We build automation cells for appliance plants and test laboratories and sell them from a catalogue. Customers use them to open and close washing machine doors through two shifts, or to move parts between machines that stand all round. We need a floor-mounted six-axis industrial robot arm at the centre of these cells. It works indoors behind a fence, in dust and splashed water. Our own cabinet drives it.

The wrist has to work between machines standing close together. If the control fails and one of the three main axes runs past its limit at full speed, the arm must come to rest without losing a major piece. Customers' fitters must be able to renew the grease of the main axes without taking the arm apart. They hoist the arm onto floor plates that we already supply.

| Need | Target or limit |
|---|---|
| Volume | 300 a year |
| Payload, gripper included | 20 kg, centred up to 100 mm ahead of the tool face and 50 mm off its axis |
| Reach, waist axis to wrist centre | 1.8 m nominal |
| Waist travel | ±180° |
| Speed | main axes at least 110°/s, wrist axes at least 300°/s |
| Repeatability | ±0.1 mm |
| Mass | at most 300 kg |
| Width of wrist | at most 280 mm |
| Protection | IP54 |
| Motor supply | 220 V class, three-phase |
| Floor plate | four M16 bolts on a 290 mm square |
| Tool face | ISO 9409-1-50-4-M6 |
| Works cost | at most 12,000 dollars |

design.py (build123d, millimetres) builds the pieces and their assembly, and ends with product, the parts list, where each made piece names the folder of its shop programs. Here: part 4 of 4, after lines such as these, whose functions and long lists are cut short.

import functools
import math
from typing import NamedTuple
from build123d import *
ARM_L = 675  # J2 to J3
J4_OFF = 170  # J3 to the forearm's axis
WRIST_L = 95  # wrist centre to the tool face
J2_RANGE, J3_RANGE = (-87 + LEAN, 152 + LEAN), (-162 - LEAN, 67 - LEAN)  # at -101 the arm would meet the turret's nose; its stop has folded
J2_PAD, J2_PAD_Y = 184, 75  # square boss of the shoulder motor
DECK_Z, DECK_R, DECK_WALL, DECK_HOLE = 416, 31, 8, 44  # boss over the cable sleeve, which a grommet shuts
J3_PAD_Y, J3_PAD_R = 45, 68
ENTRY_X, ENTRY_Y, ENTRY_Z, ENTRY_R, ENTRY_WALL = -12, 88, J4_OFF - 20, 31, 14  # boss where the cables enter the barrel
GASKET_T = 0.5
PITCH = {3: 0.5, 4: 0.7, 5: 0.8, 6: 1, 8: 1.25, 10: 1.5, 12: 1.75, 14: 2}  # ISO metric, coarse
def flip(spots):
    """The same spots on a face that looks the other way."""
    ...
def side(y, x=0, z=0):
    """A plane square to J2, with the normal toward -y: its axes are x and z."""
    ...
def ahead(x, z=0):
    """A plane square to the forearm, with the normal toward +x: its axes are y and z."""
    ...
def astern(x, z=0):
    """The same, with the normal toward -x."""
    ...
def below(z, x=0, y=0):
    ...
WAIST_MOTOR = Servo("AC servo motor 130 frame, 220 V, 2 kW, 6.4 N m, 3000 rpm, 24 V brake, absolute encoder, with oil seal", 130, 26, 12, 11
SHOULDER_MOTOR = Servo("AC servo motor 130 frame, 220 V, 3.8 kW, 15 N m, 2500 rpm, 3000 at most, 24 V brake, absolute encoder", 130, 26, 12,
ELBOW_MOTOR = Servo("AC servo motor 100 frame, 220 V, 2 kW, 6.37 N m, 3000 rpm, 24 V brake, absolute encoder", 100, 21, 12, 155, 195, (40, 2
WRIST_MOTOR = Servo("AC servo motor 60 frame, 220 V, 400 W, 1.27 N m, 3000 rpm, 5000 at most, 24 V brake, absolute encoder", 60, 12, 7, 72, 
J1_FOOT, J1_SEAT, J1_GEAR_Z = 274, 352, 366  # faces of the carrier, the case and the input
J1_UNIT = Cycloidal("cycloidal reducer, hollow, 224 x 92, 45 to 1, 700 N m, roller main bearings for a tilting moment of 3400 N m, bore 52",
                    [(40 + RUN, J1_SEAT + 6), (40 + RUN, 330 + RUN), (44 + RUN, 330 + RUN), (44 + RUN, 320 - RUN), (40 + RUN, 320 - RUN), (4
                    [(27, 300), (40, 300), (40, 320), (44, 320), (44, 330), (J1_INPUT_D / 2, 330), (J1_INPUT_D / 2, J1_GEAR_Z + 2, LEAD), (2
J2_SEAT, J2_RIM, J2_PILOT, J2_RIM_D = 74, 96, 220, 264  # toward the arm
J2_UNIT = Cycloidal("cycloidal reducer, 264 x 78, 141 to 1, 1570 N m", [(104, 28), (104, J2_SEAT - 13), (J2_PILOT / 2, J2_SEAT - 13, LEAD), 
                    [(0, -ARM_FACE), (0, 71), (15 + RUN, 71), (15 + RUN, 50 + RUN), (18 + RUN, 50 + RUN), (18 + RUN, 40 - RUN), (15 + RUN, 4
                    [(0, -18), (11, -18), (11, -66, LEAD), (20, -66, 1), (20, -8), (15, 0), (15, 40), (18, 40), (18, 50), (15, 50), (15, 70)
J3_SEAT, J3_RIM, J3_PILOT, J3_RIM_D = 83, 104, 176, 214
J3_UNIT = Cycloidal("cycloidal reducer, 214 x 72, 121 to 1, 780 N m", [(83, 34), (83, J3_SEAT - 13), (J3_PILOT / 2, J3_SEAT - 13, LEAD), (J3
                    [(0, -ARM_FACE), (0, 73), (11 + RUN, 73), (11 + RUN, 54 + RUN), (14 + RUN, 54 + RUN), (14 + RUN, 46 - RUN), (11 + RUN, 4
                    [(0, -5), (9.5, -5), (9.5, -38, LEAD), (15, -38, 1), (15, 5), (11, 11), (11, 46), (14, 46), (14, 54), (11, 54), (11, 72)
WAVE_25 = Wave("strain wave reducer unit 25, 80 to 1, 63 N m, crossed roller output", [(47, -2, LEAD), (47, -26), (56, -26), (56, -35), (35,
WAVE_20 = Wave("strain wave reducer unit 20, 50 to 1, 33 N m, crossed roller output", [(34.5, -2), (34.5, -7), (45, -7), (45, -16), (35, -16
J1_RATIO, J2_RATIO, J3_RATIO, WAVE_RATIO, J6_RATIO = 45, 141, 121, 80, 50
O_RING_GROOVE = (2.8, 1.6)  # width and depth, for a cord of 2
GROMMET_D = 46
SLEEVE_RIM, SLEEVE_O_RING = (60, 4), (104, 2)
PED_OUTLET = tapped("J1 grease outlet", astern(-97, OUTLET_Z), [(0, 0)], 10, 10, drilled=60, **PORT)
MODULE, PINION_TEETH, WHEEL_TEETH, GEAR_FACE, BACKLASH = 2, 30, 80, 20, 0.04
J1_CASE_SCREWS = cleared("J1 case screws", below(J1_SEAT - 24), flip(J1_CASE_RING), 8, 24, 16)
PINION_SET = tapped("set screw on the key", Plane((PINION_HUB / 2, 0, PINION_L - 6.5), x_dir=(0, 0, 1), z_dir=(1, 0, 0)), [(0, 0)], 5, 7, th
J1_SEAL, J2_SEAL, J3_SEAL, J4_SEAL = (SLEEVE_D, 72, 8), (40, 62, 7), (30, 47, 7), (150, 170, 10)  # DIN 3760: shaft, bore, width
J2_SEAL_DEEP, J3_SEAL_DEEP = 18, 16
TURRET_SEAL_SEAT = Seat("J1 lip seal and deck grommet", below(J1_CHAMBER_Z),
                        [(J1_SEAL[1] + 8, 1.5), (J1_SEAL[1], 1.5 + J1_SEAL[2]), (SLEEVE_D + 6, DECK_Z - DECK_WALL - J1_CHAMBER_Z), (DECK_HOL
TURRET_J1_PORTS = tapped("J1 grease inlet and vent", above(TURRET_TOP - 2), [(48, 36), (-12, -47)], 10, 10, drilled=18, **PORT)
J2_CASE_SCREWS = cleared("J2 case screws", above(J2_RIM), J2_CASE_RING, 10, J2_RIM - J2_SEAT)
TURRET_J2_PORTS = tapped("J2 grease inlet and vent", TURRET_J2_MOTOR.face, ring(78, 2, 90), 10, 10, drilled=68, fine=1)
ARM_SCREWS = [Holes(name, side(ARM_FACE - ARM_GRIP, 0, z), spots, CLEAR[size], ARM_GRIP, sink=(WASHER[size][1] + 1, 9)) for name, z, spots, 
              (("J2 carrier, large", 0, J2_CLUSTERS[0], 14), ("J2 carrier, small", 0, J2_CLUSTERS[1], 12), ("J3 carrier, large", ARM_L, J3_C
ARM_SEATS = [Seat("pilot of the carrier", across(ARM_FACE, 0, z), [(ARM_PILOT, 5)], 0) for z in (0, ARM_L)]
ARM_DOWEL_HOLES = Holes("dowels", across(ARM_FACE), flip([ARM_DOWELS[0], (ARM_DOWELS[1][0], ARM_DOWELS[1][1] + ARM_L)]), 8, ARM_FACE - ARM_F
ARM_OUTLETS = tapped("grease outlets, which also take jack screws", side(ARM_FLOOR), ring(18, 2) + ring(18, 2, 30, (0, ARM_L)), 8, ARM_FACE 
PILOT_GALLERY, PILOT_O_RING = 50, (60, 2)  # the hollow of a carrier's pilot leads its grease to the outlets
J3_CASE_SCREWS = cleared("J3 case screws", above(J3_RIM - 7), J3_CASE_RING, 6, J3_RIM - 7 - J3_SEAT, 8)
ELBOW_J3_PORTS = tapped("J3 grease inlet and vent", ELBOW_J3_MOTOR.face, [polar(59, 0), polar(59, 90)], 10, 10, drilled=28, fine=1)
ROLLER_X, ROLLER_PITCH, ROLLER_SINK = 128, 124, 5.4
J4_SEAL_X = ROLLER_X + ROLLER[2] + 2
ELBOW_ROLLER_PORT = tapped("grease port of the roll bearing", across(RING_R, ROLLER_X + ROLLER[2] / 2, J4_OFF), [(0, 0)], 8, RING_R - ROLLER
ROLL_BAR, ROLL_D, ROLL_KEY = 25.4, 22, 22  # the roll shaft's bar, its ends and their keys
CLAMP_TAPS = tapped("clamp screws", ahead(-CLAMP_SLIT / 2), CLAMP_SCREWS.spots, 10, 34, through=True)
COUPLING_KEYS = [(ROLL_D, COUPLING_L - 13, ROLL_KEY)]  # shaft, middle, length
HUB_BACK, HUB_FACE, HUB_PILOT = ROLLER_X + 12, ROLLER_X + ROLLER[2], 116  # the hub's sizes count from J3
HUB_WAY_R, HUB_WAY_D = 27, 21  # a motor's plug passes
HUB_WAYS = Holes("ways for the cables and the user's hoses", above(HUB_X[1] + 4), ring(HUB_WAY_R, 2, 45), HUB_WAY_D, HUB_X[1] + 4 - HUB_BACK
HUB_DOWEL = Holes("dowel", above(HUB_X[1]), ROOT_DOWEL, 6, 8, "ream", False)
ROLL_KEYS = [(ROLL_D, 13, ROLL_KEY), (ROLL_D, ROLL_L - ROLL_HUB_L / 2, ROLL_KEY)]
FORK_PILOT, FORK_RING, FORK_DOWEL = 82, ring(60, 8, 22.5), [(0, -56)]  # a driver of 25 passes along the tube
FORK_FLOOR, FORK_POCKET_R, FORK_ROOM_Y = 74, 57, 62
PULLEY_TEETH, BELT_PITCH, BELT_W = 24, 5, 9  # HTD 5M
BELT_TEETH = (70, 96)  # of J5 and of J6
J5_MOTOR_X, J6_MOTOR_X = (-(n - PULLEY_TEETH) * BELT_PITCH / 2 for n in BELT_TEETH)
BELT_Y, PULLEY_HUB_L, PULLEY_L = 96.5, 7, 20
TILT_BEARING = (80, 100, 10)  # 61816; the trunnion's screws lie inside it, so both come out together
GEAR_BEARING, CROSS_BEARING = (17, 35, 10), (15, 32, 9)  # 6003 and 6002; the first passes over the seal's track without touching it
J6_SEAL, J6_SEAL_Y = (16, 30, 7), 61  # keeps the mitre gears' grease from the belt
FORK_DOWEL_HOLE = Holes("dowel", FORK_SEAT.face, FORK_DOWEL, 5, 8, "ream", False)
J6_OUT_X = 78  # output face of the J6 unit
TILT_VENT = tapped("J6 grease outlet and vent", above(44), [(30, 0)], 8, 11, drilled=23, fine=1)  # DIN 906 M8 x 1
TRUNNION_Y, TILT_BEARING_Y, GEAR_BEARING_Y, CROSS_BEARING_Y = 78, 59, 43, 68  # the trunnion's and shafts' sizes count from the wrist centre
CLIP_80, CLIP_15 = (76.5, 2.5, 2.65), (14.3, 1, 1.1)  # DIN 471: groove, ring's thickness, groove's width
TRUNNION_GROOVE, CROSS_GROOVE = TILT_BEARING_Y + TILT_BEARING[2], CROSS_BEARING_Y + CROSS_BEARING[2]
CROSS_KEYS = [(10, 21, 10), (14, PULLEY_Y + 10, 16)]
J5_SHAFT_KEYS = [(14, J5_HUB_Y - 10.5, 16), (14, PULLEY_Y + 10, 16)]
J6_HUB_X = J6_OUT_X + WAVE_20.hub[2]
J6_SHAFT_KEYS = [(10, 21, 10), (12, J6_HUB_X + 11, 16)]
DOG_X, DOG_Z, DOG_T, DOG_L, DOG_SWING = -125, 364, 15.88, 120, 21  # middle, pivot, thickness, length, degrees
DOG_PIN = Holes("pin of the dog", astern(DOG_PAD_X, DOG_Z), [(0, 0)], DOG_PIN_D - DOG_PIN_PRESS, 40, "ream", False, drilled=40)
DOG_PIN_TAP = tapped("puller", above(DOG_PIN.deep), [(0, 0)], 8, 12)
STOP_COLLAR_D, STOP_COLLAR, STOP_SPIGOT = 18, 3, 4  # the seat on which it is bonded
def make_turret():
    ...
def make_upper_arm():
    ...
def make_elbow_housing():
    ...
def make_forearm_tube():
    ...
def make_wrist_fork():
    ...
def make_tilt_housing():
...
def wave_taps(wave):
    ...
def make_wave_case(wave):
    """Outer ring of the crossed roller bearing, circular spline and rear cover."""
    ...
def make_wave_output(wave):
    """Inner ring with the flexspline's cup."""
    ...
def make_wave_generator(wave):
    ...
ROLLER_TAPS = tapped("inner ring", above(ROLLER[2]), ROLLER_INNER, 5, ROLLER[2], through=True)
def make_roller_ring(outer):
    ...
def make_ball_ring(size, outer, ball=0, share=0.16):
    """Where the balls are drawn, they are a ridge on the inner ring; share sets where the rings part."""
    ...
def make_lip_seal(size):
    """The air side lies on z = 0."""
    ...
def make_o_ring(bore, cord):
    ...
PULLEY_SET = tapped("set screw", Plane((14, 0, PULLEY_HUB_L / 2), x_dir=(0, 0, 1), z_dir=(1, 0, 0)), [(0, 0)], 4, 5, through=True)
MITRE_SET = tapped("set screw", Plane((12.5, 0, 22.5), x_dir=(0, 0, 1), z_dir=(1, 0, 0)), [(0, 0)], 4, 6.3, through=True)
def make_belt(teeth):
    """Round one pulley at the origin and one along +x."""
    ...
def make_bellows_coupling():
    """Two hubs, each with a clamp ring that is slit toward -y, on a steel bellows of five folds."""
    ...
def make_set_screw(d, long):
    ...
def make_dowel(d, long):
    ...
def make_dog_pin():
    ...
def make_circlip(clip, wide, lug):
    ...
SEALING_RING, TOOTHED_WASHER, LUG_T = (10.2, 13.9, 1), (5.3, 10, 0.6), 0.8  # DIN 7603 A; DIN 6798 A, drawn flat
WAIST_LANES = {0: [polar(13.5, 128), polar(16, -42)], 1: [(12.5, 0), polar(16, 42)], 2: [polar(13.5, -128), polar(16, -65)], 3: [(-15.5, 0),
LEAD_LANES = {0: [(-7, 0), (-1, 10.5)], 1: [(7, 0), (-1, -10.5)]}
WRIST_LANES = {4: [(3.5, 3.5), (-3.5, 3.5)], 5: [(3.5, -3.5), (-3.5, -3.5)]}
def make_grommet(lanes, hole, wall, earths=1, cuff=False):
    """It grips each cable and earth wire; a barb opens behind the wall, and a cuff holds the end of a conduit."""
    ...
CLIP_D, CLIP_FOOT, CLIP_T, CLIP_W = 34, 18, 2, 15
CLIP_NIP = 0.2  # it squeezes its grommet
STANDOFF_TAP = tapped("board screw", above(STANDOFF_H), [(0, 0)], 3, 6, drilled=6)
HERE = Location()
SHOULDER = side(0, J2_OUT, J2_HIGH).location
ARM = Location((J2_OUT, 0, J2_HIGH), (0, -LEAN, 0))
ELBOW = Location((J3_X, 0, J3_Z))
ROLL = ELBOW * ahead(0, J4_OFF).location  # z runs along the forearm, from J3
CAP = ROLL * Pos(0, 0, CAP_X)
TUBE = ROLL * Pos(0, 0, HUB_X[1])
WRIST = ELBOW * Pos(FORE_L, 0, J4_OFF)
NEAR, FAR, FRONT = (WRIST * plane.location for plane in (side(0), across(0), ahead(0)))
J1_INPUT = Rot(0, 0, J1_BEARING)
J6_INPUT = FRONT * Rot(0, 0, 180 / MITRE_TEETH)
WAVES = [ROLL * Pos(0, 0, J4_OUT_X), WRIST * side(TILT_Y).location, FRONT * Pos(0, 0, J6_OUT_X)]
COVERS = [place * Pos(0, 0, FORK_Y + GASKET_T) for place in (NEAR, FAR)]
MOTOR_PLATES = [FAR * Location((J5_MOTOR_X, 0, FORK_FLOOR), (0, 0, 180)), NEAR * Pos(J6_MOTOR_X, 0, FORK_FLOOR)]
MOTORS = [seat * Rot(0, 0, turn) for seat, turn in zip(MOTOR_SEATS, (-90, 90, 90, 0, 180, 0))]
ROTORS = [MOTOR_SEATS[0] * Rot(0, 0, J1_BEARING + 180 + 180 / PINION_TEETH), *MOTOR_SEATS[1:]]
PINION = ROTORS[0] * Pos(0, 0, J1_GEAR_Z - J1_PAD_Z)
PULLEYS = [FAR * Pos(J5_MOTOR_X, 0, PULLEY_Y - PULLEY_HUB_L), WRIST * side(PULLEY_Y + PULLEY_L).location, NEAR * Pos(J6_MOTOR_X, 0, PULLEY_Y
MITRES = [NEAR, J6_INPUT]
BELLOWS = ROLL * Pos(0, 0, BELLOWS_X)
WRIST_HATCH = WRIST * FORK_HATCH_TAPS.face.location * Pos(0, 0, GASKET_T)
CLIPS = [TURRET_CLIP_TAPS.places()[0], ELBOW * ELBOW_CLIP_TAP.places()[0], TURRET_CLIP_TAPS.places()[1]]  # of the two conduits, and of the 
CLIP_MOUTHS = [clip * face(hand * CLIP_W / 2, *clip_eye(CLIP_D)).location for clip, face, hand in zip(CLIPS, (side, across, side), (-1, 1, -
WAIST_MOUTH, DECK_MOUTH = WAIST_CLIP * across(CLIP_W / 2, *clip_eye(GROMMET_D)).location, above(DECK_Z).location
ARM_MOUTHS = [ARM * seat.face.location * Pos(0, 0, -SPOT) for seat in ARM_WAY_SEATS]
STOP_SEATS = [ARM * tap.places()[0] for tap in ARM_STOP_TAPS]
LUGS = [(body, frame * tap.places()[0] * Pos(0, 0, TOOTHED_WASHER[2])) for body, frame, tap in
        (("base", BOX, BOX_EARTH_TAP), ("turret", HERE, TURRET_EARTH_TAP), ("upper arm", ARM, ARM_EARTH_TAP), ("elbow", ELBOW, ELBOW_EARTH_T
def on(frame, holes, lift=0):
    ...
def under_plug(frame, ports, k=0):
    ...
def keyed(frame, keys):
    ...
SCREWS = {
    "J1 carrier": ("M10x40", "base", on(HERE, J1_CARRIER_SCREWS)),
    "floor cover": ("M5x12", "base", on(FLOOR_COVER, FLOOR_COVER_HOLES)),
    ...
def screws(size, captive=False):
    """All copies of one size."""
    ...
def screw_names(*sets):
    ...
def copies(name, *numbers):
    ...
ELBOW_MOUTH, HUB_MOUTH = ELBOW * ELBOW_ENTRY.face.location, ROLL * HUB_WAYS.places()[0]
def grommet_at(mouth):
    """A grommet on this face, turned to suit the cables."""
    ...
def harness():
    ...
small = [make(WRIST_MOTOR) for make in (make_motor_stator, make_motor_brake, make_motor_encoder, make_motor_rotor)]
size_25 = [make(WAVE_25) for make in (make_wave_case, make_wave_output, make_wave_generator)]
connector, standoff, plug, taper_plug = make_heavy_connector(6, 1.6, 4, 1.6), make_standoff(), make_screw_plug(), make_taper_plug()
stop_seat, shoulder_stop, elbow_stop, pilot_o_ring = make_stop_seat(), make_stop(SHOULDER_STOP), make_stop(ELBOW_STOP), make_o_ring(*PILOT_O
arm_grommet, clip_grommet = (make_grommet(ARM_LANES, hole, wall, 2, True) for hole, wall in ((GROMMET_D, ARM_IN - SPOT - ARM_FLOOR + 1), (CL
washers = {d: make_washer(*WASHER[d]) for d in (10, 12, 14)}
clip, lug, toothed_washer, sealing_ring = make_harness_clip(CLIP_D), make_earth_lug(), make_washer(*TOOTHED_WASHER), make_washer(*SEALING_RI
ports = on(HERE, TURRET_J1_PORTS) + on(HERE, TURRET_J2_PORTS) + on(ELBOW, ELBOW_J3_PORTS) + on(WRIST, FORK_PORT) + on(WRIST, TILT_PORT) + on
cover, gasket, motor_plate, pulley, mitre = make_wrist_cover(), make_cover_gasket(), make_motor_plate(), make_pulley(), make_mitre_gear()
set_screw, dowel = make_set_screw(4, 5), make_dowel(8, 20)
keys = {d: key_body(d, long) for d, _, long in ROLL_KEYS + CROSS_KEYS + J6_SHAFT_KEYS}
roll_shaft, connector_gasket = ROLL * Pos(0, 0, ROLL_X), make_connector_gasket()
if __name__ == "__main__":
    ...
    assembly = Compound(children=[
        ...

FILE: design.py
        HERE * make_cycloidal_carrier(J1_UNIT, J1_CARRIER_TAPS),  # J1 reducer carrier-1
        HERE * make_cycloidal_case(J1_UNIT, J1_CASE_SCREWS),  # J1 reducer case-1
        J1_INPUT * make_cycloidal_input(J1_UNIT),  # J1 reducer input-1
        Pos(0, 0, J1_SEAT - 0.8) * make_o_ring(*J1_UNIT.groove[1:3]),  # J1 O-ring-1
        J1_INPUT * Pos(0, 0, J1_GEAR_Z) * make_centre_gear(),  # Centre gear-1
        HERE * make_turret(),  # Turret-1
        grommet_at(DECK_MOUTH) * make_grommet(WAIST_LANES, DECK_HOLE, DECK_WALL),  # Deck grommet-1
        ahead(DOG_X - DOG_T / 2, DOG_Z).location * make_stop_dog(),  # Stop dog-1
        on(HERE, DOG_PIN, -DOG_PIN.deep)[0] * make_dog_pin(),  # Dog pin-1
        TURRET_SEAL_SEAT.face.location * Pos(0, 0, -TURRET_SEAL_SEAT.steps[1][1]) * make_lip_seal(J1_SEAL),  # J1 lip seal-1
        MOTORS[0] * make_motor_stator(WAIST_MOTOR),  # J1 motor stator-1
        MOTORS[0] * make_motor_brake(WAIST_MOTOR),  # J1 motor brake-1
        MOTORS[0] * make_motor_encoder(WAIST_MOTOR),  # J1 motor encoder-1
        ROTORS[0] * make_motor_rotor(WAIST_MOTOR),  # J1 motor rotor-1
        PINION * make_waist_pinion(),  # Waist pinion-1
        on(PINION, PINION_SET, -0.5)[0] * make_set_screw(5, 6),  # Set screw M5-1
        SHOULDER * make_cycloidal_case(J2_UNIT, J2_CASE_SCREWS),  # J2 reducer case-1
        ARM * side(0).location * make_cycloidal_carrier(J2_UNIT, *J2_CARRIER_TAPS, CARRIER_DOWELS[0]),  # J2 reducer carrier-1
        SHOULDER * make_cycloidal_input(J2_UNIT, SHOULDER_MOTOR),  # J2 reducer input-1
        SHOULDER * Pos(0, 0, J2_SEAT + 0.8) * make_o_ring(*J2_UNIT.groove[1:3]),  # J2 O-ring-1
        SHOULDER * Pos(0, 0, J2_SEAL_DEEP - J2_PAD_Y - J2_SEAL[2]) * make_lip_seal(J2_SEAL),  # J2 lip seal-1
        MOTORS[1] * make_motor_stator(SHOULDER_MOTOR),  # J2 motor stator-1
        MOTORS[1] * make_motor_brake(SHOULDER_MOTOR),  # J2 motor brake-1
        MOTORS[1] * make_motor_encoder(SHOULDER_MOTOR),  # J2 motor encoder-1
        ROTORS[1] * make_motor_rotor(SHOULDER_MOTOR),  # J2 motor rotor-1
        *[place * clip for place in CLIPS],  # Harness clip
        *[grommet_at(mouth) * clip_grommet for mouth in CLIP_MOUTHS[:2]],  # Clip grommet
        grommet_at(CLIP_MOUTHS[2]) * make_grommet(LEAD_LANES, CLIP_D - CLIP_NIP, CLIP_W, 0),  # Lead grommet-1
        ARM * make_upper_arm(),  # Upper arm-1
        *[place * stop_seat for place in STOP_SEATS],  # Stop seat
        *[place * Pos(0, 0, STOP_COLLAR) * shoulder_stop for place in STOP_SEATS[:2]],  # Shoulder stop
        *[place * Pos(0, 0, STOP_COLLAR) * elbow_stop for place in STOP_SEATS[2:]],  # Elbow stop
        *[ARM * seat.face.location * Pos(0, 0, O_RING_GROOVE[1] / 2) * pilot_o_ring for seat in ARM_SEATS],  # Pilot O-ring
        *[place * washers[14] for place in on(ARM, ARM_SCREWS[0])],  # Washer 14
        *[place * washers[12] for place in on(ARM, ARM_SCREWS[1]) + on(ARM, ARM_SCREWS[2])],  # Washer 12
        *[place * washers[10] for place in on(ARM, ARM_SCREWS[3])],  # Washer 10
        *[place * dowel for place in on(ARM, ARM_DOWEL_HOLES, -10)],  # Dowel 8x20
        *[grommet_at(mouth) * arm_grommet for mouth in ARM_MOUTHS],  # Arm grommet
        ELBOW * side(0).location * make_cycloidal_case(J3_UNIT, J3_CASE_SCREWS),  # J3 reducer case-1
        ARM * side(0, 0, ARM_L).location * make_cycloidal_carrier(J3_UNIT, *J3_CARRIER_TAPS, CARRIER_DOWELS[1]),  # J3 reducer carrier-1
        ELBOW * side(0).location * make_cycloidal_input(J3_UNIT, ELBOW_MOTOR),  # J3 reducer input-1
        ELBOW * side(-J3_SEAT - 0.8).location * make_o_ring(*J3_UNIT.groove[1:3]),  # J3 O-ring-1
        ELBOW * side(J3_PAD_Y - J3_SEAL_DEEP + J3_SEAL[2]).location * make_lip_seal(J3_SEAL),  # J3 lip seal-1
        ELBOW * make_elbow_housing(),  # Elbow housing-1
        grommet_at(ELBOW_MOUTH) * make_grommet(WRIST_LANES, GROMMET_D, ENTRY_WALL + 1),  # Elbow grommet-1
        MOTORS[2] * make_motor_stator(ELBOW_MOTOR),  # J3 motor stator-1
        MOTORS[2] * make_motor_brake(ELBOW_MOTOR),  # J3 motor brake-1
        MOTORS[2] * make_motor_encoder(ELBOW_MOTOR),  # J3 motor encoder-1
        ROTORS[2] * make_motor_rotor(ELBOW_MOTOR),  # J3 motor rotor-1
        *[place * sealing_ring for place in ports],  # Sealing ring
        *[place * Pos(0, 0, SEALING_RING[2]) * plug for place in ports],  # Screw plug
        *[place * taper_plug for place in on(ARM, ARM_OUTLETS) + on(ELBOW, ELBOW_ROLLER_PORT) + on(WRIST, TILT_VENT)],  # Taper plug
        CAP * make_rear_cap(),  # Rear cap-1
        *[place * small[0] for place in MOTORS[3:]],  # Wrist motor stator
        *[place * small[1] for place in MOTORS[3:]],  # Wrist motor brake
        *[place * small[2] for place in MOTORS[3:]],  # Wrist motor encoder
        *[place * small[3] for place in ROTORS[3:]],  # Wrist motor rotor
        *[place * size_25[0] for place in WAVES[:2]],  # Circular spline 25
        *[place * size_25[1] for place in WAVES[:2]],  # Flexspline 25
        *[place * size_25[2] for place in (WAVES[0] * Rot(0, 0, 180), WAVES[1])],  # Wave generator 25
        WAVES[0] * make_roll_coupling(),  # Roll coupling-1
        roll_shaft * make_roll_shaft(),  # Roll shaft-1
        *[place * keys[ROLL_D] for place in keyed(roll_shaft, ROLL_KEYS) + keyed(WAVES[0], COUPLING_KEYS)],  # Key 6x22
        BELLOWS * make_bellows_coupling(),  # Bellows coupling-1
        ROLL * make_shaft_sheath(),  # Shaft sheath-1
        ROLL * Pos(0, 0, ROLLER_X) * make_roller_ring(True),  # Roll bearing outer ring-1
        ROLL * Pos(0, 0, ROLLER_X) * make_roller_ring(False),  # Roll bearing inner ring-1
        ELBOW * astern(J4_SEAL_X + J4_SEAL[2], J4_OFF).location * make_lip_seal(J4_SEAL),  # J4 lip seal-1
        ROLL * make_roll_hub(),  # Roll hub-1
        grommet_at(HUB_MOUTH) * make_grommet(WRIST_LANES, HUB_WAY_D, HUB_WAYS.deep),  # Hub grommet-1
        on(ROLL, HUB_DOWEL, -8)[0] * make_dowel(6, 16),  # Dowel 6x16-1
        TUBE * make_forearm_tube(),  # Forearm tube-1
        on(WRIST, FORK_DOWEL_HOLE, -8)[0] * make_dowel(5, 12),  # Dowel 5x12-1
        WRIST * make_wrist_fork(),  # Wrist fork-1
        WRIST_HATCH * Pos(0, 0, -GASKET_T) * make_hatch_gasket(),  # Hatch gasket-1
        WRIST_HATCH * make_wrist_hatch(),  # Wrist hatch-1
        *[place * motor_plate for place in MOTOR_PLATES],  # Motor plate
        *[place * pulley for place in PULLEYS],  # Pulley
        FAR * Pos(J5_MOTOR_X, 0, BELT_Y) * make_belt(BELT_TEETH[0]),  # J5 belt-1
        NEAR * Pos(J6_MOTOR_X, 0, BELT_Y) * make_belt(BELT_TEETH[1]),  # J6 belt-1
        *[place * Pos(0, 0, -GASKET_T) * gasket for place in COVERS],  # Cover gasket
        *[place * cover for place in COVERS],  # Wrist cover
        FAR * make_j5_input_shaft(),  # J5 input shaft-1
        WRIST * make_tilt_housing(),  # Tilt housing-1
        NEAR * make_trunnion(),  # Trunnion-1
        NEAR * Pos(0, 0, TILT_BEARING_Y) * make_ball_ring(TILT_BEARING, True, 1.5, 0.36),  # Tilt bearing outer ring-1
        NEAR * Pos(0, 0, TILT_BEARING_Y) * make_ball_ring(TILT_BEARING, False, 1.5, 0.36),  # Tilt bearing inner ring-1
        NEAR * Pos(0, 0, TRUNNION_GROOVE) * make_circlip(CLIP_80, 7.4, 8.6),  # Circlip 80-1
        NEAR * below(J6_SEAL_Y).location * make_lip_seal(J6_SEAL),  # J6 lip seal-1
        NEAR * make_cross_shaft(),  # Cross shaft-1
        NEAR * Pos(0, 0, GEAR_BEARING_Y) * make_ball_ring(GEAR_BEARING, True),  # Gear bearing outer ring-1
        NEAR * Pos(0, 0, GEAR_BEARING_Y) * make_ball_ring(GEAR_BEARING, False),  # Gear bearing inner ring-1
        NEAR * Pos(0, 0, CROSS_BEARING_Y) * make_ball_ring(CROSS_BEARING, True),  # Cross bearing outer ring-1
        NEAR * Pos(0, 0, CROSS_BEARING_Y) * make_ball_ring(CROSS_BEARING, False),  # Cross bearing inner ring-1
        NEAR * Pos(0, 0, CROSS_GROOVE) * make_circlip(CLIP_15, 2.2, 3.6),  # Circlip 15-1
        *[place * mitre for place in MITRES],  # Mitre gear
        J6_INPUT * make_j6_input_shaft(),  # J6 input shaft-1
        *[place * keys[10] for place in keyed(NEAR, CROSS_KEYS[:1]) + keyed(J6_INPUT, J6_SHAFT_KEYS[:1])],  # Key 3x10
        keyed(J6_INPUT, J6_SHAFT_KEYS)[1] * keys[12],  # Key 4x16-1
        *[place * keys[14] for place in keyed(FAR, J5_SHAFT_KEYS) + keyed(NEAR, CROSS_KEYS[1:])],  # Key 5x16
        *[place * set_screw for place in [on(p, PULLEY_SET)[0] for p in PULLEYS] + [on(m, MITRE_SET, -1.3)[0] for m in MITRES]],  # Set screw M4
        WAVES[2] * make_wave_case(WAVE_20),  # Circular spline 20-1
        WAVES[2] * make_wave_output(WAVE_20),  # Flexspline 20-1
        J6_INPUT * Pos(0, 0, J6_OUT_X) * make_wave_generator(WAVE_20),  # Wave generator 20-1
        FRONT * make_tool_flange(),  # Tool flange-1
        *screws("M3x6"),  # Screw M3x6
        *screws("M4x10"),  # Screw M4x10
        *screws("M4x10 painted"),  # Screw M4x10 painted
        *screws("M4x16"),  # Screw M4x16
        *screws("M4x20 painted"),  # Screw M4x20 painted
        *screws("M4x40"),  # Screw M4x40
        *screws("M5x8"),  # Screw M5x8
        *screws("M5x12"),  # Screw M5x12
        *screws("M5x16"),  # Screw M5x16
        *screws("M5x25"),  # Screw M5x25
        *screws("M5x30"),  # Screw M5x30
        *screws("M6x12"),  # Screw M6x12
        *screws("M6x16"),  # Screw M6x16
        *screws("M6x16 painted"),  # Screw M6x16 painted
        *screws("M6x20"),  # Screw M6x20
        *screws("M6x20 painted", captive=True),  # Screw M6x20 painted
        *screws("M6x25 painted"),  # Screw M6x25 painted
        *screws("M8x25"),  # Screw M8x25
        *screws("M8x35 painted", captive=True),  # Screw M8x35 painted
        *screws("M8x40"),  # Screw M8x40
        *screws("M10x30"),  # Screw M10x30
        *screws("M10x30 painted"),  # Screw M10x30 painted
        *screws("M10x40"),  # Screw M10x40
        *screws("M10x40 painted"),  # Screw M10x40 painted
        *screws("M12x30 painted"),  # Screw M12x30 painted
        *screws("M12x35 painted"),  # Screw M12x35 painted
        *screws("M14x35 painted"),  # Screw M14x35 painted
    ])

    YELLOW, BLACK = "#ffc400 paint", "black paint"
    X, Y, Z = [1, 0, 0], [0, 1, 0], [0, 0, 1]
    NX, NY, NZ = [-1, 0, 0], [0, -1, 0], [0, 0, -1]

    def made(folder, material, finish, *holes):
        return {"folder": folder, "material": material, "finish": finish, "threads": [t for h in holes for t in h.threads()]}

    def bought(name, material, finish, grams, *holes, stud=None):
        male = [{"male": True, "d": stud[0], "pitch": stud[1], "from": [0, 0, 0], "to": [0, 0, -stud[2]]}] if stud else []
        return {"bought": name, "material": material, "finish": finish, "grams": grams, "threads": male + [t for h in holes for t in h.threads()]}

    def motor_pieces(name, servo):
        looks = (("stator", "aluminium", BLACK), ("rotor", "steel", "bright steel"), ("brake", "steel", BLACK), ("encoder", "plastic", "black plastic"))
        return {f"{name} motor {part}": bought(servo.title, material, finish, grams) for (part, material, finish), grams in zip(looks, servo.grams)}

    def reducer_pieces(axis, unit, finish, carrier_taps, input_taps=()):
        return {f"{axis} reducer case": bought(unit.title, "alloy steel", finish, unit.grams[0]),
                f"{axis} reducer carrier": bought(unit.title, "alloy steel", "blackened steel", unit.grams[1], *carrier_taps),
                f"{axis} reducer input": bought(unit.title, "alloy steel", "bright steel", unit.grams[2], *input_taps),
                f"{axis} O-ring": {"bought": f"ORING {unit.groove[1]}x{unit.groove[2]}"}}

    def wave_pieces(size, wave):
        return {f"Circular spline {size}": bought(wave.title, "alloy steel", "blackened steel", wave.grams[0]),
                f"Flexspline {size}": bought(wave.title, "alloy steel", "bright steel", wave.grams[1], wave_taps(wave)),
                f"Wave generator {size}": bought(wave.title, "bearing steel", "bright steel", wave.grams[2])}

    def motor(k):
        """The fixed parts of motor k, then its rotor."""
        return [f"J{k} motor {part}-1" if k < 4 else f"Wrist motor {part}-{k - 3}" for part in ("stator", "brake", "encoder", "rotor")]

    def reducer(k):
        if k < 4:
            return [f"J{k} reducer {part}-1" for part in ("case", "carrier", "input")]
        return [f"{part} {'20-1' if k == 6 else f'25-{k - 3}'}" for part in ("Circular spline", "Flexspline", "Wave generator")]

    def bearing(name):
        return [f"{name} bearing {part} ring-1" for part in ("outer", "inner")]

    def way(place, axis=(0, 0, 1)):
        return [round(v, 6) for v in (place * Pos(axis)).position - place.position]

    def put(names, direction=None, travel=60):
        return {"put": [names] if isinstance(names, str) else names, **({"from": direction, "travel": travel} if direction else {})}

    def drive_in(name):
        size, _, places = SCREWS[name]
        return put(screw_names(name), way(places[0]), int(size.split()[0].split("x")[1]) + 15)

    def hinge(name, parent, child, place, axis, limits=None):
        return {"name": name, "type": "hinge", "on": parent, "moves": child, "at": list(place.position), "axis": axis, **({"range": limits} if limits else {})}

    def earthed(k):
        out = way(LUGS[k - 1][1])
        return [put(f"Toothed washer-{k}", out), put(f"Earth lug-{k}", out), drive_in(f"earth {k}")]

    def plugs(out, *numbers):
        return [put(copies(name, *numbers), out, 20) for name in ("Sealing ring", "Screw plug")]

    def wrist_motor(k, pulley_number):
        plate, out = k - 4, way(MOTOR_PLATES[k - 5])
        return {"group": f"J{k} motor", "steps": [put(motor(k)), put(f"Motor plate-{plate}", out), drive_in(f"J{k} motor"), put(f"Pulley-{pulley_number}", out), put(f"Set screw M4-{pulley_number}", X, 15)]}

    def clipped(k, grommet):
        return [{"group": f"clip {k}", "steps": [put(f"Harness clip-{k}"), put(grommet, way(CLIP_MOUTHS[k - 1]), 30)]}, put([f"@clip {k}"], Y), drive_in(f"clip {k}")]

    def stopped(k):
        out = way(STOP_SEATS[k - 1])
        return [put(f"Stop seat-{k}", out, 15), drive_in(f"stop {k}"), put(STOPS[k - 1], out, 15)]

    J2_WASHERS = [*copies("Washer 14", *range(1, 7)), *copies("Washer 12", *range(1, 10))]
    J3_WASHERS = [*copies("Washer 12", *range(10, 16)), *copies("Washer 10", *range(1, 10))]
    STOPS = [*copies("Shoulder stop", 1, 2), *copies("Elbow stop", 1, 2)]
    bodies = {
        "base": ["Pedestal-1"],
        "turret": ["Turret-1", reducer(1)[0], reducer(2)[0], "J1 O-ring-1", "J2 O-ring-1", "J1 lip seal-1", "J2 lip seal-1", *motor(1)[:3], *motor(2)[:3], *copies("Harness clip", 1, 3), "Clip grommet-1", "Lead grommet-1",
                   *copies("Screw plug", 1, 2, 3, 4), *copies("Sealing ring", 1, 2, 3, 4), "Dog pin-1", "Deck grommet-1"],
        "stop dog": ["Stop dog-1"],
        "J1 input": [reducer(1)[2], "Centre gear-1"],
        "J1 rotor": [motor(1)[3], "Waist pinion-1", "Set screw M5-1"],
        "upper arm": ["Upper arm-1", reducer(2)[1], reducer(3)[1], *copies("Dowel 8x20", 1, 2), *copies("Arm grommet", 1, 2), *J2_WASHERS, *J3_WASHERS,
                      *STOPS, *copies("Stop seat", 1, 2, 3, 4), *copies("Pilot O-ring", 1, 2), *copies("Taper plug", 1, 2, 3, 4)],
        "J2 rotor": [motor(2)[3], reducer(2)[2]],
        "elbow": ["Elbow housing-1", reducer(3)[0], "J3 O-ring-1", "J3 lip seal-1", *motor(3)[:3], "Rear cap-1", *motor(4)[:3], reducer(4)[0], bearing("Roll")[0], "J4 lip seal-1", "Elbow grommet-1", "Harness clip-2", "Clip grommet-2",
                  *copies("Screw plug", 5, 6), *copies("Sealing ring", 5, 6), "Taper plug-5"],
        "J3 rotor": [motor(3)[3], reducer(3)[2]],
        "forearm": ["Forearm tube-1", reducer(4)[1], "Roll coupling-1", "Bellows coupling-1", "Roll shaft-1", "Shaft sheath-1", *copies("Key 6x22", 1, 2, 3), bearing("Roll")[1], "Roll hub-1", "Dowel 6x16-1", "Dowel 5x12-1", "Wrist fork-1", "Screw plug-7", "Sealing ring-7", "Hub grommet-1", reducer(5)[0],
                    bearing("Tilt")[0], *motor(5)[:3], *motor(6)[:3], *copies("Motor plate", 1, 2), "J5 belt-1", "J6 belt-1", *copies("Cover gasket", 1, 2), *copies("Wrist cover", 1, 2), "Hatch gasket-1", "Wrist hatch-1"],
        "J4 rotor": [motor(4)[3], reducer(4)[2]],
        "tilt": ["Tilt housing-1", reducer(5)[1], "Trunnion-1", bearing("Tilt")[1], "Circlip 80-1", "J6 lip seal-1", bearing("Gear")[0], bearing("Cross")[0], reducer(6)[0], "Screw plug-8", "Sealing ring-8", "Taper plug-6"],
        "J5 input": [reducer(5)[2], "J5 input shaft-1", *copies("Key 5x16", 1, 2), "Pulley-2", "Set screw M4-2"],
        "J5 rotor": [motor(5)[3], "Pulley-1", "Set screw M4-1"],
        "flange": ["Tool flange-1", reducer(6)[1]],
        "J6 input": [reducer(6)[2], "J6 input shaft-1", "Key 3x10-2", "Key 4x16-1", "Mitre gear-2", "Set screw M4-6"],
        "cross shaft": ["Cross shaft-1", bearing("Gear")[1], bearing("Cross")[1], "Circlip 15-1", "Key 3x10-1", "Key 5x16-3", "Mitre gear-1", "Set screw M4-5", "Pulley-4", "Set screw M4-4"],
        "J6 rotor": [motor(6)[3], "Pulley-3", "Set screw M4-3"],
    }
    for name, (_, body, _) in SCREWS.items():
        bodies[body] += screw_names(name)
    for k, (body, _) in enumerate(LUGS):
        bodies[body] += [f"Toothed washer-{k + 1}", f"Earth lug-{k + 1}"]

    product = {
        "name": "Six-axis industrial robot arm, 20 kg",
        "yearly": 300,
        "pieces": {
            "Pedestal": made("pedestal", "ductile iron", BLACK),
            "Floor cover": made("floor_cover", "mild steel S235", BLACK),
            "Floor gasket": made("floor_gasket", "rubber NBR", "black rubber"),
            "Duct gasket": made("duct_gasket", "rubber NBR", "black rubber"),
            "Connector gasket": made("connector_gasket", "rubber NBR", "black rubber"),
            "Connector box": made("connector_box", "aluminium A356", BLACK),
            "Box gasket": made("box_gasket", "rubber NBR", "black rubber"),
            "Connector plate": made("connector_plate", "mild steel S235", BLACK),
            "Battery board": made("battery_board", "FR4", "green plastic"),
            "Cable sleeve": made("cable_sleeve", "steel C45", "bright steel"),
            "Centre gear": made("centre_gear", "case-hardening steel 16MnCr5", "bright steel"),
            "Waist pinion": made("waist_pinion", "case-hardening steel 16MnCr5", "bright steel"),
            "Turret": made("turret", "ductile iron", YELLOW),
            "Stop dog": made("stop_dog", "structural steel S355", BLACK),
            "Upper arm": made("upper_arm", "aluminium A356", YELLOW),
            "Stop seat": made("stop_seat", "steel C45", "zinc steel"),
            "Shoulder stop": made("shoulder_stop", "mild steel S235", "zinc steel"),
            "Elbow stop": made("elbow_stop", "mild steel S235", "zinc steel"),
            "Elbow housing": made("elbow_housing", "aluminium A356", YELLOW),
            "Rear cap": made("rear_cap", "aluminium 6061-T6", YELLOW),
            "Roll coupling": made("roll_coupling", "steel C45", "blackened steel"),
            "Roll shaft": made("roll_shaft", "alloy steel 42CrMo4", "blackened steel"),
            "Shaft sheath": made("shaft_sheath", "acetal (POM)", "white plastic"),
            "Roll hub": made("roll_hub", "steel C45", YELLOW),
            "Forearm tube": made("forearm_tube", "aluminium A356", YELLOW),
            "Wrist fork": made("wrist_fork", "aluminium A356", YELLOW),
            "Motor plate": made("motor_plate", "mild steel S235", "zinc steel"),
            "Cover gasket": made("cover_gasket", "rubber NBR", "black rubber"),
            "Wrist cover": made("wrist_cover", "aluminium A356", YELLOW),
            "Hatch gasket": made("hatch_gasket", "rubber NBR", "black rubber"),
            "Wrist hatch": made("wrist_hatch", "mild steel S235", YELLOW),
            "Tilt housing": made("tilt_housing", "aluminium A356", YELLOW),
            "Trunnion": made("trunnion", "steel C45", "blackened steel"),
            "Cross shaft": made("cross_shaft", "alloy steel 42CrMo4", "bright steel"),
            "J5 input shaft": made("j5_input_shaft", "alloy steel 42CrMo4", "bright steel"),
            "J6 input shaft": made("j6_input_shaft", "alloy steel 42CrMo4", "bright steel"),
            "Tool flange": made("tool_flange", "steel C45", "blackened steel"),
            **motor_pieces("J1", WAIST_MOTOR), **motor_pieces("J2", SHOULDER_MOTOR), **motor_pieces("J3", ELBOW_MOTOR), **motor_pieces("Wrist", WRIST_MOTOR),
            **reducer_pieces("J1", J1_UNIT, BLACK, [J1_CARRIER_TAPS], [J1_INPUT_TAPS]), **reducer_pieces("J2", J2_UNIT, YELLOW, J2_CARRIER_TAPS), **reducer_pieces("J3", J3_UNIT, YELLOW, J3_CARRIER_TAPS),
            **wave_pieces(25, WAVE_25), **wave_pieces(20, WAVE_20),
            "Roll bearing outer ring": bought("bolted crossed roller bearing 80 x 165 x 22, static 50.9 kN", "bearing steel", "ground steel", 1479),
            "Roll bearing inner ring": bought("bolted crossed roller bearing 80 x 165 x 22, static 50.9 kN", "bearing steel", "ground steel", 1121, ROLLER_TAPS),
            "Tilt bearing outer ring": bought("thin-section ball bearing 61816-2RS, 80 x 100 x 10, static 11.2 kN", "bearing steel", "ground steel", 85),
            "Tilt bearing inner ring": bought("thin-section ball bearing 61816-2RS, 80 x 100 x 10, static 11.2 kN", "bearing steel", "ground steel", 65),
            "Gear bearing outer ring": bought("ball bearing 6003-2RS, 17 x 35 x 10", "bearing steel", "ground steel", 27),
            "Gear bearing inner ring": bought("ball bearing 6003-2RS, 17 x 35 x 10", "bearing steel", "ground steel", 12),
            "Cross bearing outer ring": bought("ball bearing 6002-2RS, 15 x 32 x 9", "bearing steel", "ground steel", 21),
            "Cross bearing inner ring": bought("ball bearing 6002-2RS, 15 x 32 x 9", "bearing steel", "ground steel", 9),
            **{f"J{k} lip seal": bought("rotary shaft seal {} x {} x {}, type A, {}".format(*size, rubber), "rubber", "black rubber", grams) for k, size, rubber, grams in
               ((1, J1_SEAL, "nbr", 37), (2, J2_SEAL, "nbr", 27), (3, J3_SEAL, "nbr", 16), (4, J4_SEAL, "nbr", 105), (6, J6_SEAL, "fkm", 7))},
            "Bellows coupling": bought("metal bellows coupling with clamp hubs, bores 22 with keyway, 82 x 78, 150 N m, takes 2 mm axially at 77 N/mm and 0.2 mm sideways", "steel", "bright steel", 1800, CLAMP_TAPS),
            "Dog pin": bought("hardened dowel pin ISO 8735 16 x 40, tapped M8 for a puller", "alloy steel", "ground steel", 57, DOG_PIN_TAP),
            "Pulley": bought("timing pulley HTD 5M, 24 teeth, 9 mm belt, bore 14, keyway", "aluminium 6061", "aluminium", 42, PULLEY_SET),
            **{f"J{k} belt": {**bought(f"timing belt round-tooth 5 mm, 9 wide, endless, {teeth * BELT_PITCH} long, {teeth} teeth", "rubber", "black rubber", round(0.155 * teeth)), "flexible": True} for k, teeth in zip((5, 6), BELT_TEETH)},
            "Mitre gear": bought("mitre gear, module 1.5, 20 teeth, hardened, bore 10, keyway", "alloy steel", "blackened steel", 55, MITRE_SET),
            "Power connector": bought("heavy-duty connector, bulkhead housing 10B with coded insert, 6 pins of 40 A, 12 of 10 A and earth, 500 V", "aluminium", BLACK, 190),
            "Signal connector": bought("heavy-duty connector, bulkhead housing 10B with keyed insert, 42 pins and earth, 10 A 250 V", "aluminium", BLACK, 190),
            "Standoff": bought("male-female hexagon standoff M3 x 10 + 5, brass", "brass", "brass", 2, STANDOFF_TAP, stud=(3, 0.5, 5)),
            "Earth lug": bought("ring terminal M5, 10 mm2, for up to three wires of 2.5", "copper", "tin", 1),
            "Toothed washer": bought("serrated lock washer DIN 6798 A 5.3", "spring steel", "zinc steel", 0.2),
            "Sealing ring": bought("sealing ring DIN 7603 A 10 x 14 x 1, soft copper", "copper", "copper", 0.6),
            "Sleeve O-ring": {"bought": "ORING {}x{}".format(*SLEEVE_O_RING)},
            "Pilot O-ring": {"bought": "ORING {}x{}".format(*PILOT_O_RING)},
            "Harness clip": bought("P-clip 34 mm, band 15 wide, rubber-lined steel, M6", "steel", "zinc steel", 24),
            "Waist clip": bought("P-clip 46 mm, band 15 wide, rubber-lined steel, M6", "steel", "zinc steel", 31),
            "Deck grommet": bought(f"split cable entry grommet with strain relief, IP54, for a {DECK_HOLE} mm hole, 13 cables", "rubber", "black rubber", 24),
            **{f"{name} grommet": bought(f"split cable entry grommet with strain relief, for a {hole} mm hole, {ways} cables{cuff}", "rubber", "black rubber", grams) for name, hole, ways, cuff, grams in
               (("Waist", GROMMET_D, 13, "", 34), ("Lead", CLIP_D, 4, "", 22), ("Clip", CLIP_D, 10, ", cuff for a 34 mm conduit", 34), ("Arm", GROMMET_D, 10, ", cuff for a 34 mm conduit", 68),
                ("Elbow", GROMMET_D, 5, "", 52), ("Hub", HUB_WAY_D, 5, "", 19))},
            "Sleeve bush": bought("push-in insulating bush for a 45 mm bore, polyamide", "PA6", "black plastic", 5),
            "Screw plug": bought("screw plug DIN908 M10x1, steel, hexagon socket 5", "mild steel S235", YELLOW, 7.3, stud=(10, 1, 8)),
            "Taper plug": bought("taper screw plug DIN906 M8x1, steel, hexagon socket 4", "mild steel S235", YELLOW, 2.5, stud=(8, 1, 8)),
            "Circlip 80": {**bought("shaft circlip DIN 471 80 x 2.5, groove 76.5 x 2.65", "spring steel", "blackened spring steel", 27), "flexible": True},
            "Circlip 15": {**bought("shaft circlip DIN 471 15 x 1, groove 14.3 x 1.1", "spring steel", "blackened spring steel", 0.7), "flexible": True},
            **{f"Key {w}x{long}": bought(f"parallel key DIN6885 A {w} x {w} x {long}, steel C45", "steel C45", "bright steel", round(w * w * long * 0.0075, 1)) for w, long in ((3, 10), (4, 16), (5, 16), (6, ROLL_KEY))},
            **{f"Dowel {size}": {"bought": f"ISO2338 {size}"} for size in ("8x20", "6x16", "5x12")},
            **{f"Washer {d}": bought(f"hardened washer ISO 7089 {d}, 300 HV", "steel", YELLOW, grams) for d, grams in ((10, 3.6), (12, 6.3), (14, 8.6))},
            "Set screw M5": {"bought": "ISO4026 M5x6"},
            "Set screw M4": {"bought": "ISO4026 M4x5"},
            **{f"Screw {size}": {"bought": f"ISO4762 {size.split()[0]}", "finish": YELLOW if "painted" in size else "blackened steel"} for size, _, _ in SCREWS.values()},
            **{f"Screw M{d}x{long} painted": bought(f"socket cap screw ISO 4762 M{d} x {long} with captive hardened washer ISO 7092", "alloy steel", YELLOW, grams, stud=(d, PITCH[d], long)) for d, long, grams in ((6, 20, 7.3), (8, 35, 20))},
        },
        "bodies": bodies,
        # Lip seals are drawn at their bores' size, without the oversize that they are sold with; dowels are m6 in H7
        "joins": [[a, b, "press"] for a, b in (
            ("Cable sleeve-1", "Pedestal-1"), ("J1 lip seal-1", "Turret-1"), ("J2 lip seal-1", "Turret-1"), ("J3 lip seal-1", "Elbow housing-1"), ("J4 lip seal-1", "Elbow housing-1"), ("J6 lip seal-1", "Trunnion-1"),
            ("Sleeve bush-1", "Cable sleeve-1"), ("Dog pin-1", "Turret-1"), ("Roll shaft-1", "Roll hub-1"),
            ("Deck grommet-1", "Turret-1"), ("Arm grommet-1", "Upper arm-1"), ("Arm grommet-2", "Upper arm-1"), ("Elbow grommet-1", "Elbow housing-1"), ("Dowel 8x20-1", reducer(2)[1]), ("Dowel 8x20-2", reducer(3)[1]), ("Dowel 6x16-1", "Roll hub-1"), ("Dowel 5x12-1", "Wrist fork-1"),
            ("Hub grommet-1", "Roll hub-1"), (bearing("Tilt")[1], "Trunnion-1"), (bearing("Gear")[1], "Cross shaft-1"), (bearing("Cross")[1], "Cross shaft-1"))]
        + [[a, b, "clamp"] for a, b in (("Bellows coupling-1", "Roll coupling-1"), ("Bellows coupling-1", "Roll shaft-1"), ("Waist clip-1", "Waist grommet-1"),
                                        ("Harness clip-1", "Clip grommet-1"), ("Harness clip-2", "Clip grommet-2"), ("Harness clip-3", "Lead grommet-1"))]
        + [[stop, f"Stop seat-{k + 1}", "glue"] for k, stop in enumerate(STOPS)]  # retaining compound; the collar takes the blow
        + [[f"J{k} input shaft-1", reducer(k)[2], "glue"] for k in (5, 6)],  # retaining compound; their keys carry the torque
        "joints": [
            hinge("J1", "base", "turret", Pos(0, 0, J1_SEAT), Z, [-180, 180]),
            hinge("J2", "turret", "upper arm", ARM * Pos(0, -J2_RIM, 0), Y, list(J2_RANGE)),
            hinge("J3", "upper arm", "elbow", ELBOW * Pos(0, -J3_RIM, 0), Y, list(J3_RANGE)),
            hinge("J4", "elbow", "forearm", ROLL * Pos(0, 0, HUB_BACK), X, [-200, 200]),
            hinge("J5", "forearm", "tilt", WRIST, Y, [-120, 120]),
            hinge("J6", "tilt", "flange", WAVES[2], X, [-360, 360]),
            hinge("J1 input", "turret", "J1 input", Pos(0, 0, J1_SEAT), Z),
            hinge("J1 rotor", "turret", "J1 rotor", ROTORS[0], Z),
            hinge("J2 rotor", "turret", "J2 rotor", ROTORS[1], Y),
            hinge("J3 rotor", "elbow", "J3 rotor", ROTORS[2], Y),
            hinge("J4 rotor", "elbow", "J4 rotor", ROTORS[3], X),
            hinge("J5 input", "forearm", "J5 input", FAR * Pos(0, 0, FORK_FLOOR), Y),
            hinge("J5 rotor", "forearm", "J5 rotor", ROTORS[4], Y),
            hinge("J6 input", "tilt", "J6 input", FRONT * Pos(0, 0, J6_HUB_X), X),
            hinge("cross shaft", "tilt", "cross shaft", NEAR * Pos(0, 0, TILT_BEARING_Y), Y),
            hinge("J6 rotor", "forearm", "J6 rotor", ROTORS[5], Y),
            hinge("stop dog", "turret", "stop dog", Pos(DOG_X, 0, DOG_Z), X, [-DOG_SWING, DOG_SWING]),
        ],
        "stops": [{"joint": "stop dog", "at": hand * DOG_SWING, "between": ["Stop dog-1", "Turret-1"]} for hand in (-1, 1)],
        "followers": [{"joint": "stop dog", "between": ["Stop dog-1", "Pedestal-1"], "pushed": True}],
        "couples": [  # the J6 belt also runs when J5 bends
            *[{"follows": name, "drive": f"J{k}", "ratio": ratio, "between": [reducer(k)[2], reducer(k)[1]], "unit": True} for k, name, ratio in
              ((1, "J1 input", -J1_RATIO), (2, "J2 rotor", J2_RATIO), (3, "J3 rotor", -J3_RATIO), (4, "J4 rotor", -WAVE_RATIO), (5, "J5 input", -WAVE_RATIO), (6, "J6 input", -J6_RATIO))],
            {"follows": "J1 rotor", "drive": "J1 input", "ratio": -WHEEL_TEETH / PINION_TEETH, "between": ["Waist pinion-1", "Centre gear-1"]},
            {"follows": "J5 rotor", "drive": "J5 input", "between": ["Pulley-1", "Pulley-2"], "belt": "J5 belt-1"},
            {"follows": "cross shaft", "drive": "J6 input", "ratio": 1, "between": ["Mitre gear-1", "Mitre gear-2"]},
            {"follows": "J6 rotor", "drive": "cross shaft", "between": ["Pulley-3", "Pulley-4"], "belt": "J6 belt-1"},
        ],
        # Rated torque is the motor's times the ratio, at 80% in the cycloidal units, or the reducer's rating where that is less: in J2 and in the wrist.
        # Speeds are the motors' top speeds: 3000 rpm in the main axes, 5000 in the wrist. The robot works behind a fence.
        "drives": [{"joint": f"J{k}", "by": [motor(k)[0], motor(k)[3]], "rated": rated, "peak": peak, "speed": speed, "brake": True, **({"with": "J5"} if k == 6 else {})}
                   for k, rated, peak, speed in ((1, 610, 1700, 150), (2, 1570, 2700, 127), (3, 615, 1000, 148), (4, 63, 137, 375), (5, 63, 137, 375), (6, 33, 73, 600))],
        "tools": [{"on": "Tool flange-1", "at": list((FRONT * Pos(0, 0, WRIST_L)).position), "payload_kg": 20}],
        # Supply, all from the controller's cabinet, which is left out:
        #   six servo drives, three-phase 220 V: J1 10 A (30 A peak), J2 17 A (27 A peak), J3 12 A (20 A peak), J4 to J6 2.8 A each (8.4 A peak);
        #   24 V, 4 A, for the six brakes, each on the brake output of its drive; 5 V, 0.15 A each, for the encoders;
        #   3.6 V, 0.6 mA, from the cell on the battery board, which keeps the encoders' turn counts.
        # Each axis has two torsion cables with cores for 90 C. Its drive feeds motor and brake by the first (4 x 4 + 2 x 0.75 mm2 for J2, 4 x 2.5 + 2 x 0.5 for J1 and J3,
        # 4 x 0.5 + 2 x 0.25 for the wrist), and reads the encoder by the second (three screened pairs, from the top connector).
        # The phases of J1 to J3 take the 40 A pins: J1 and J2 in the middle connector, with J4; J3 in the lowest, with J5 and J6.
        # One of the four power cores earths the motor. Two thin leads join the cell to the top connector; earth wires bond box, turret, arm, elbow and forearm.
        # The cabinet holds the breaker, and each drive guards its motor against overload. Its stop button cuts the drives and drops the brakes.
        # The harness goes in before the covers, and its grommets, which are split, close round it; they are drawn whole and put in alone
        "cables": harness(),
        # Screws and set screws take thread locker, flanges without a gasket a liquid sealant, reducers and gears their grease
        # Gaskets are drawn at their sheet's thickness; their screws squeeze them by a fifth
        "order": [
            put("Pedestal-1"), put("Cable sleeve-1", Z), put("Sleeve O-ring-1", Z, 160), *plugs(NX, 9, 10),
            {"group": "J1 reducer", "steps": [put(reducer(1)), put("Centre gear-1", Z), drive_in("centre gear"), put("J1 O-ring-1", Z)]},
            {"group": "turret", "steps": [put("Turret-1"), put("J1 lip seal-1", NZ), put(["@J1 reducer"], NZ), drive_in("J1 case"), *plugs(Z, 1, 2), put("Stop dog-1", NZ), put("Dog pin-1", NX)]},
            put(["@turret"], Z, 160), drive_in("J1 carrier"), put("Sleeve bush-1", NZ, 280), put("Deck grommet-1", Z, 30),
            {"group": "waist clip", "steps": [put("Waist clip-1"), put("Waist grommet-1", way(WAIST_MOUTH), 30)]}, put(["@waist clip"], NZ, 80), drive_in("waist clip"),
            put("Floor gasket-1", NZ), put("Floor cover-1", NZ), drive_in("floor cover"),
            put("Duct gasket-1", NX), put("Connector box-1", NX), drive_in("box"), *earthed(1), put(copies("Standoff", 1, 2), NX), put("Battery board-1", NX), drive_in("board"),
            put("Box gasket-1", NX), put("Connector plate-1", NX), drive_in("plate"), put(copies("Connector gasket", 1, 2, 3), NX), put(["Signal connector-1", *copies("Power connector", 1, 2)], NX), drive_in("connectors"),
            {"group": "J1 motor", "steps": [put(motor(1)), put("Waist pinion-1", NZ), put("Set screw M5-1", way(PINION, X), 15)]},
            put(["@J1 motor"], Z, 80), drive_in("J1 motor"),
            put("J2 lip seal-1", Y), {"group": "J2 reducer", "steps": [put(reducer(2)), put("J2 O-ring-1", Y, 160), put("Dowel 8x20-1", NY), put("Pilot O-ring-1", NY)]}, put(["@J2 reducer"], NY, 180), drive_in("J2 case"),
            *plugs(Y, 3, 4), put(motor(2), Y, 80), drive_in("J2 motor"), *earthed(2), *clipped(1, "Clip grommet-1"), *clipped(3, "Lead grommet-1"),
            {"group": "upper arm", "steps": [put("Upper arm-1"), *[step for k in (1, 2, 3, 4) for step in stopped(k)], put(copies("Taper plug", 1, 2, 3, 4), NY, 100), put(copies("Arm grommet", 1, 2), Y), *earthed(3)]},
            put(["@upper arm"], NY), put(J2_WASHERS, NY, 100), drive_in("J2 large"), drive_in("J2 small"),
            {"group": "J3 reducer", "steps": [put(reducer(3)), put("J3 O-ring-1", Y, 140), put("Dowel 8x20-2", NY), put("Pilot O-ring-2", NY)]},
            {"group": "bellows", "steps": [put("Bellows coupling-1"), drive_in("clamp")]},
            {"group": "J4 drive", "steps": [put("Rear cap-1"), put(reducer(4), X, 80), drive_in("J4 case"), put(motor(4), NX), drive_in("J4 motor"), put("Roll coupling-1", X), drive_in("J4 output"),
                                            put("Key 6x22-3", Y, 15), put(["@bellows"], X)]},  # its rear screw is tightened now, the front one once the shaft is in
            {"group": "roll shaft", "steps": [put("Roll shaft-1"), put("Key 6x22-2", Y, 15), put("Roll hub-1", X), put("Hub grommet-1", X, 70)]},
            {"group": "elbow", "steps": [
                put("Elbow housing-1"), put("J3 lip seal-1", Y), put(["@J3 reducer"], NY, 150), drive_in("J3 case"), *plugs(Y, 5, 6), *earthed(4), *clipped(2, "Clip grommet-2"), put(motor(3), Y), drive_in("J3 motor"),
                put(bearing("Roll"), X), drive_in("roller"), put("Taper plug-5", Y, 20), put("J4 lip seal-1", X), put(["@roll shaft"], X, 280), drive_in("hub"),
                put("Shaft sheath-1", NX, 240), {"put": ["Key 6x22-1"], "path": [[0, 10, 0], [-90, 0, 0]]},  # the sheath slides in through the cables' coil
                put(["@J4 drive"], NX, 100), drive_in("cap"), put("Elbow grommet-1", Y), *earthed(5), put("Dowel 6x16-1", X)]},
            put(["@elbow"], Y), put(J3_WASHERS, NY, 100), drive_in("J3 large"), drive_in("J3 small"),
            put("Forearm tube-1", X), drive_in("tube root"),
            {"group": "J5 shaft", "steps": [put("J5 input shaft-1"), put(copies("Key 5x16", 1, 2), X, 15)]},
            {"group": "J6 shaft", "steps": [put("J6 input shaft-1"), put(["Key 3x10-2", "Key 4x16-1"], way(J6_INPUT, X), 15), put("Mitre gear-2", NX), put("Set screw M4-6", way(J6_INPUT, X), 15)]},
            {"group": "J6 drive", "steps": [put(reducer(6)), put(["@J6 shaft"], NX)]},
            {"group": "cross shaft", "steps": [put("Cross shaft-1"), put("Key 3x10-1", X, 15), put("Mitre gear-1", Y), put("Set screw M4-5", X, 15), put(bearing("Gear"), NY, 80)]},
            {"group": "trunnion", "steps": [put("Trunnion-1"), put(bearing("Tilt"), NY), put("Circlip 80-1", NY), put("J6 lip seal-1", Y), put(["@cross shaft"], Y, 90), put(bearing("Cross"), NY), put("Circlip 15-1", NY)]},
            wrist_motor(5, 1), wrist_motor(6, 3),
            {"group": "wrist", "steps": [
                put("Wrist fork-1"), put("Dowel 5x12-1", NX), *plugs(Z, 7), put("Tilt housing-1", X, 130), put(reducer(5), Y), drive_in("J5 case"), drive_in("J5 output"),
                put(["@trunnion"], NY, 100), drive_in("trunnion"), *plugs(NZ, 8), put("Taper plug-6", Z, 40), put(["@J6 drive"], X, 90), drive_in("J6 case"), put("Tool flange-1", X), drive_in("J6 output"),
                put(["@J5 shaft"], Y), put("Pulley-2", Y), put("Set screw M4-2", X, 15), put("Key 5x16-3", X, 10), put("Pulley-4", NY), put("Set screw M4-4", X, 15),
                put(["@J5 motor"], Y, 170), drive_in("J5 plate"), put(["@J6 motor"], NY, 170), drive_in("J6 plate"),
                *[{"put": [f"J{k} belt-1"], "in_place": "wound"} for k in (5, 6)]]},  # each endless belt slides on with its front pulley, and its motor plate then draws it tight
            put(["@wrist"], X), *[{"put": [name], "path": [[-80, 0, 0], [0, *spot]]} for name, spot in zip(screw_names("tube end"), flip(FORK_RING))],  # the driver is laid along the tube, between its flanges
            put("Cover gasket-1", NY), put("Wrist cover-1", NY), drive_in("near cover"), put("Cover gasket-2", Y), put("Wrist cover-2", Y), drive_in("far cover"),
            put("Hatch gasket-1", NZ), put("Wrist hatch-1", NZ), drive_in("hatch"),  # once the four plugs of the wrist motors are in
        ],
        "show": [
            {"move": {"J1": -35, "J2": 50, "J3": -10, "J5": -40}, "seconds": 1.4},
            {"move": {"J1": -35, "J2": 68, "J3": -32, "J5": -36, "J6": 90}, "seconds": 0.8},
            {"move": {"J1": 20, "J2": 45, "J3": 5, "J4": 55, "J5": -75, "J6": 0}, "seconds": 1.3},
            {"move": {"J1": -35, "J2": 68, "J3": -32, "J4": 0, "J5": -36, "J6": 90}, "seconds": 1.3},
            {"move": {"J1": 0, "J2": 0, "J3": -20, "J4": -90, "J5": 60, "J6": -90}, "seconds": 1.2},
            {"move": {"J3": 0, "J4": 0, "J5": 0, "J6": 0}, "seconds": 0.7},
        ],
        "stands": False,
        "mounted": ["Pedestal-1"],
        "spec": {"grams": 271000, "volts": 220, "ip": 54, "mates": [["Tool flange-1", "PCD 50"]],
                 "flows": [{"of": "grease", "bar": 0.3, "in": under_plug(*inlet), "out": under_plug(*outlet)} for inlet, outlet in
                           (((HERE, TURRET_J1_PORTS), (HERE, PED_OUTLET)), ((HERE, TURRET_J2_PORTS), (ARM, ARM_OUTLETS)), ((ELBOW, ELBOW_J3_PORTS), (ARM, ARM_OUTLETS, 2)))]},
    }
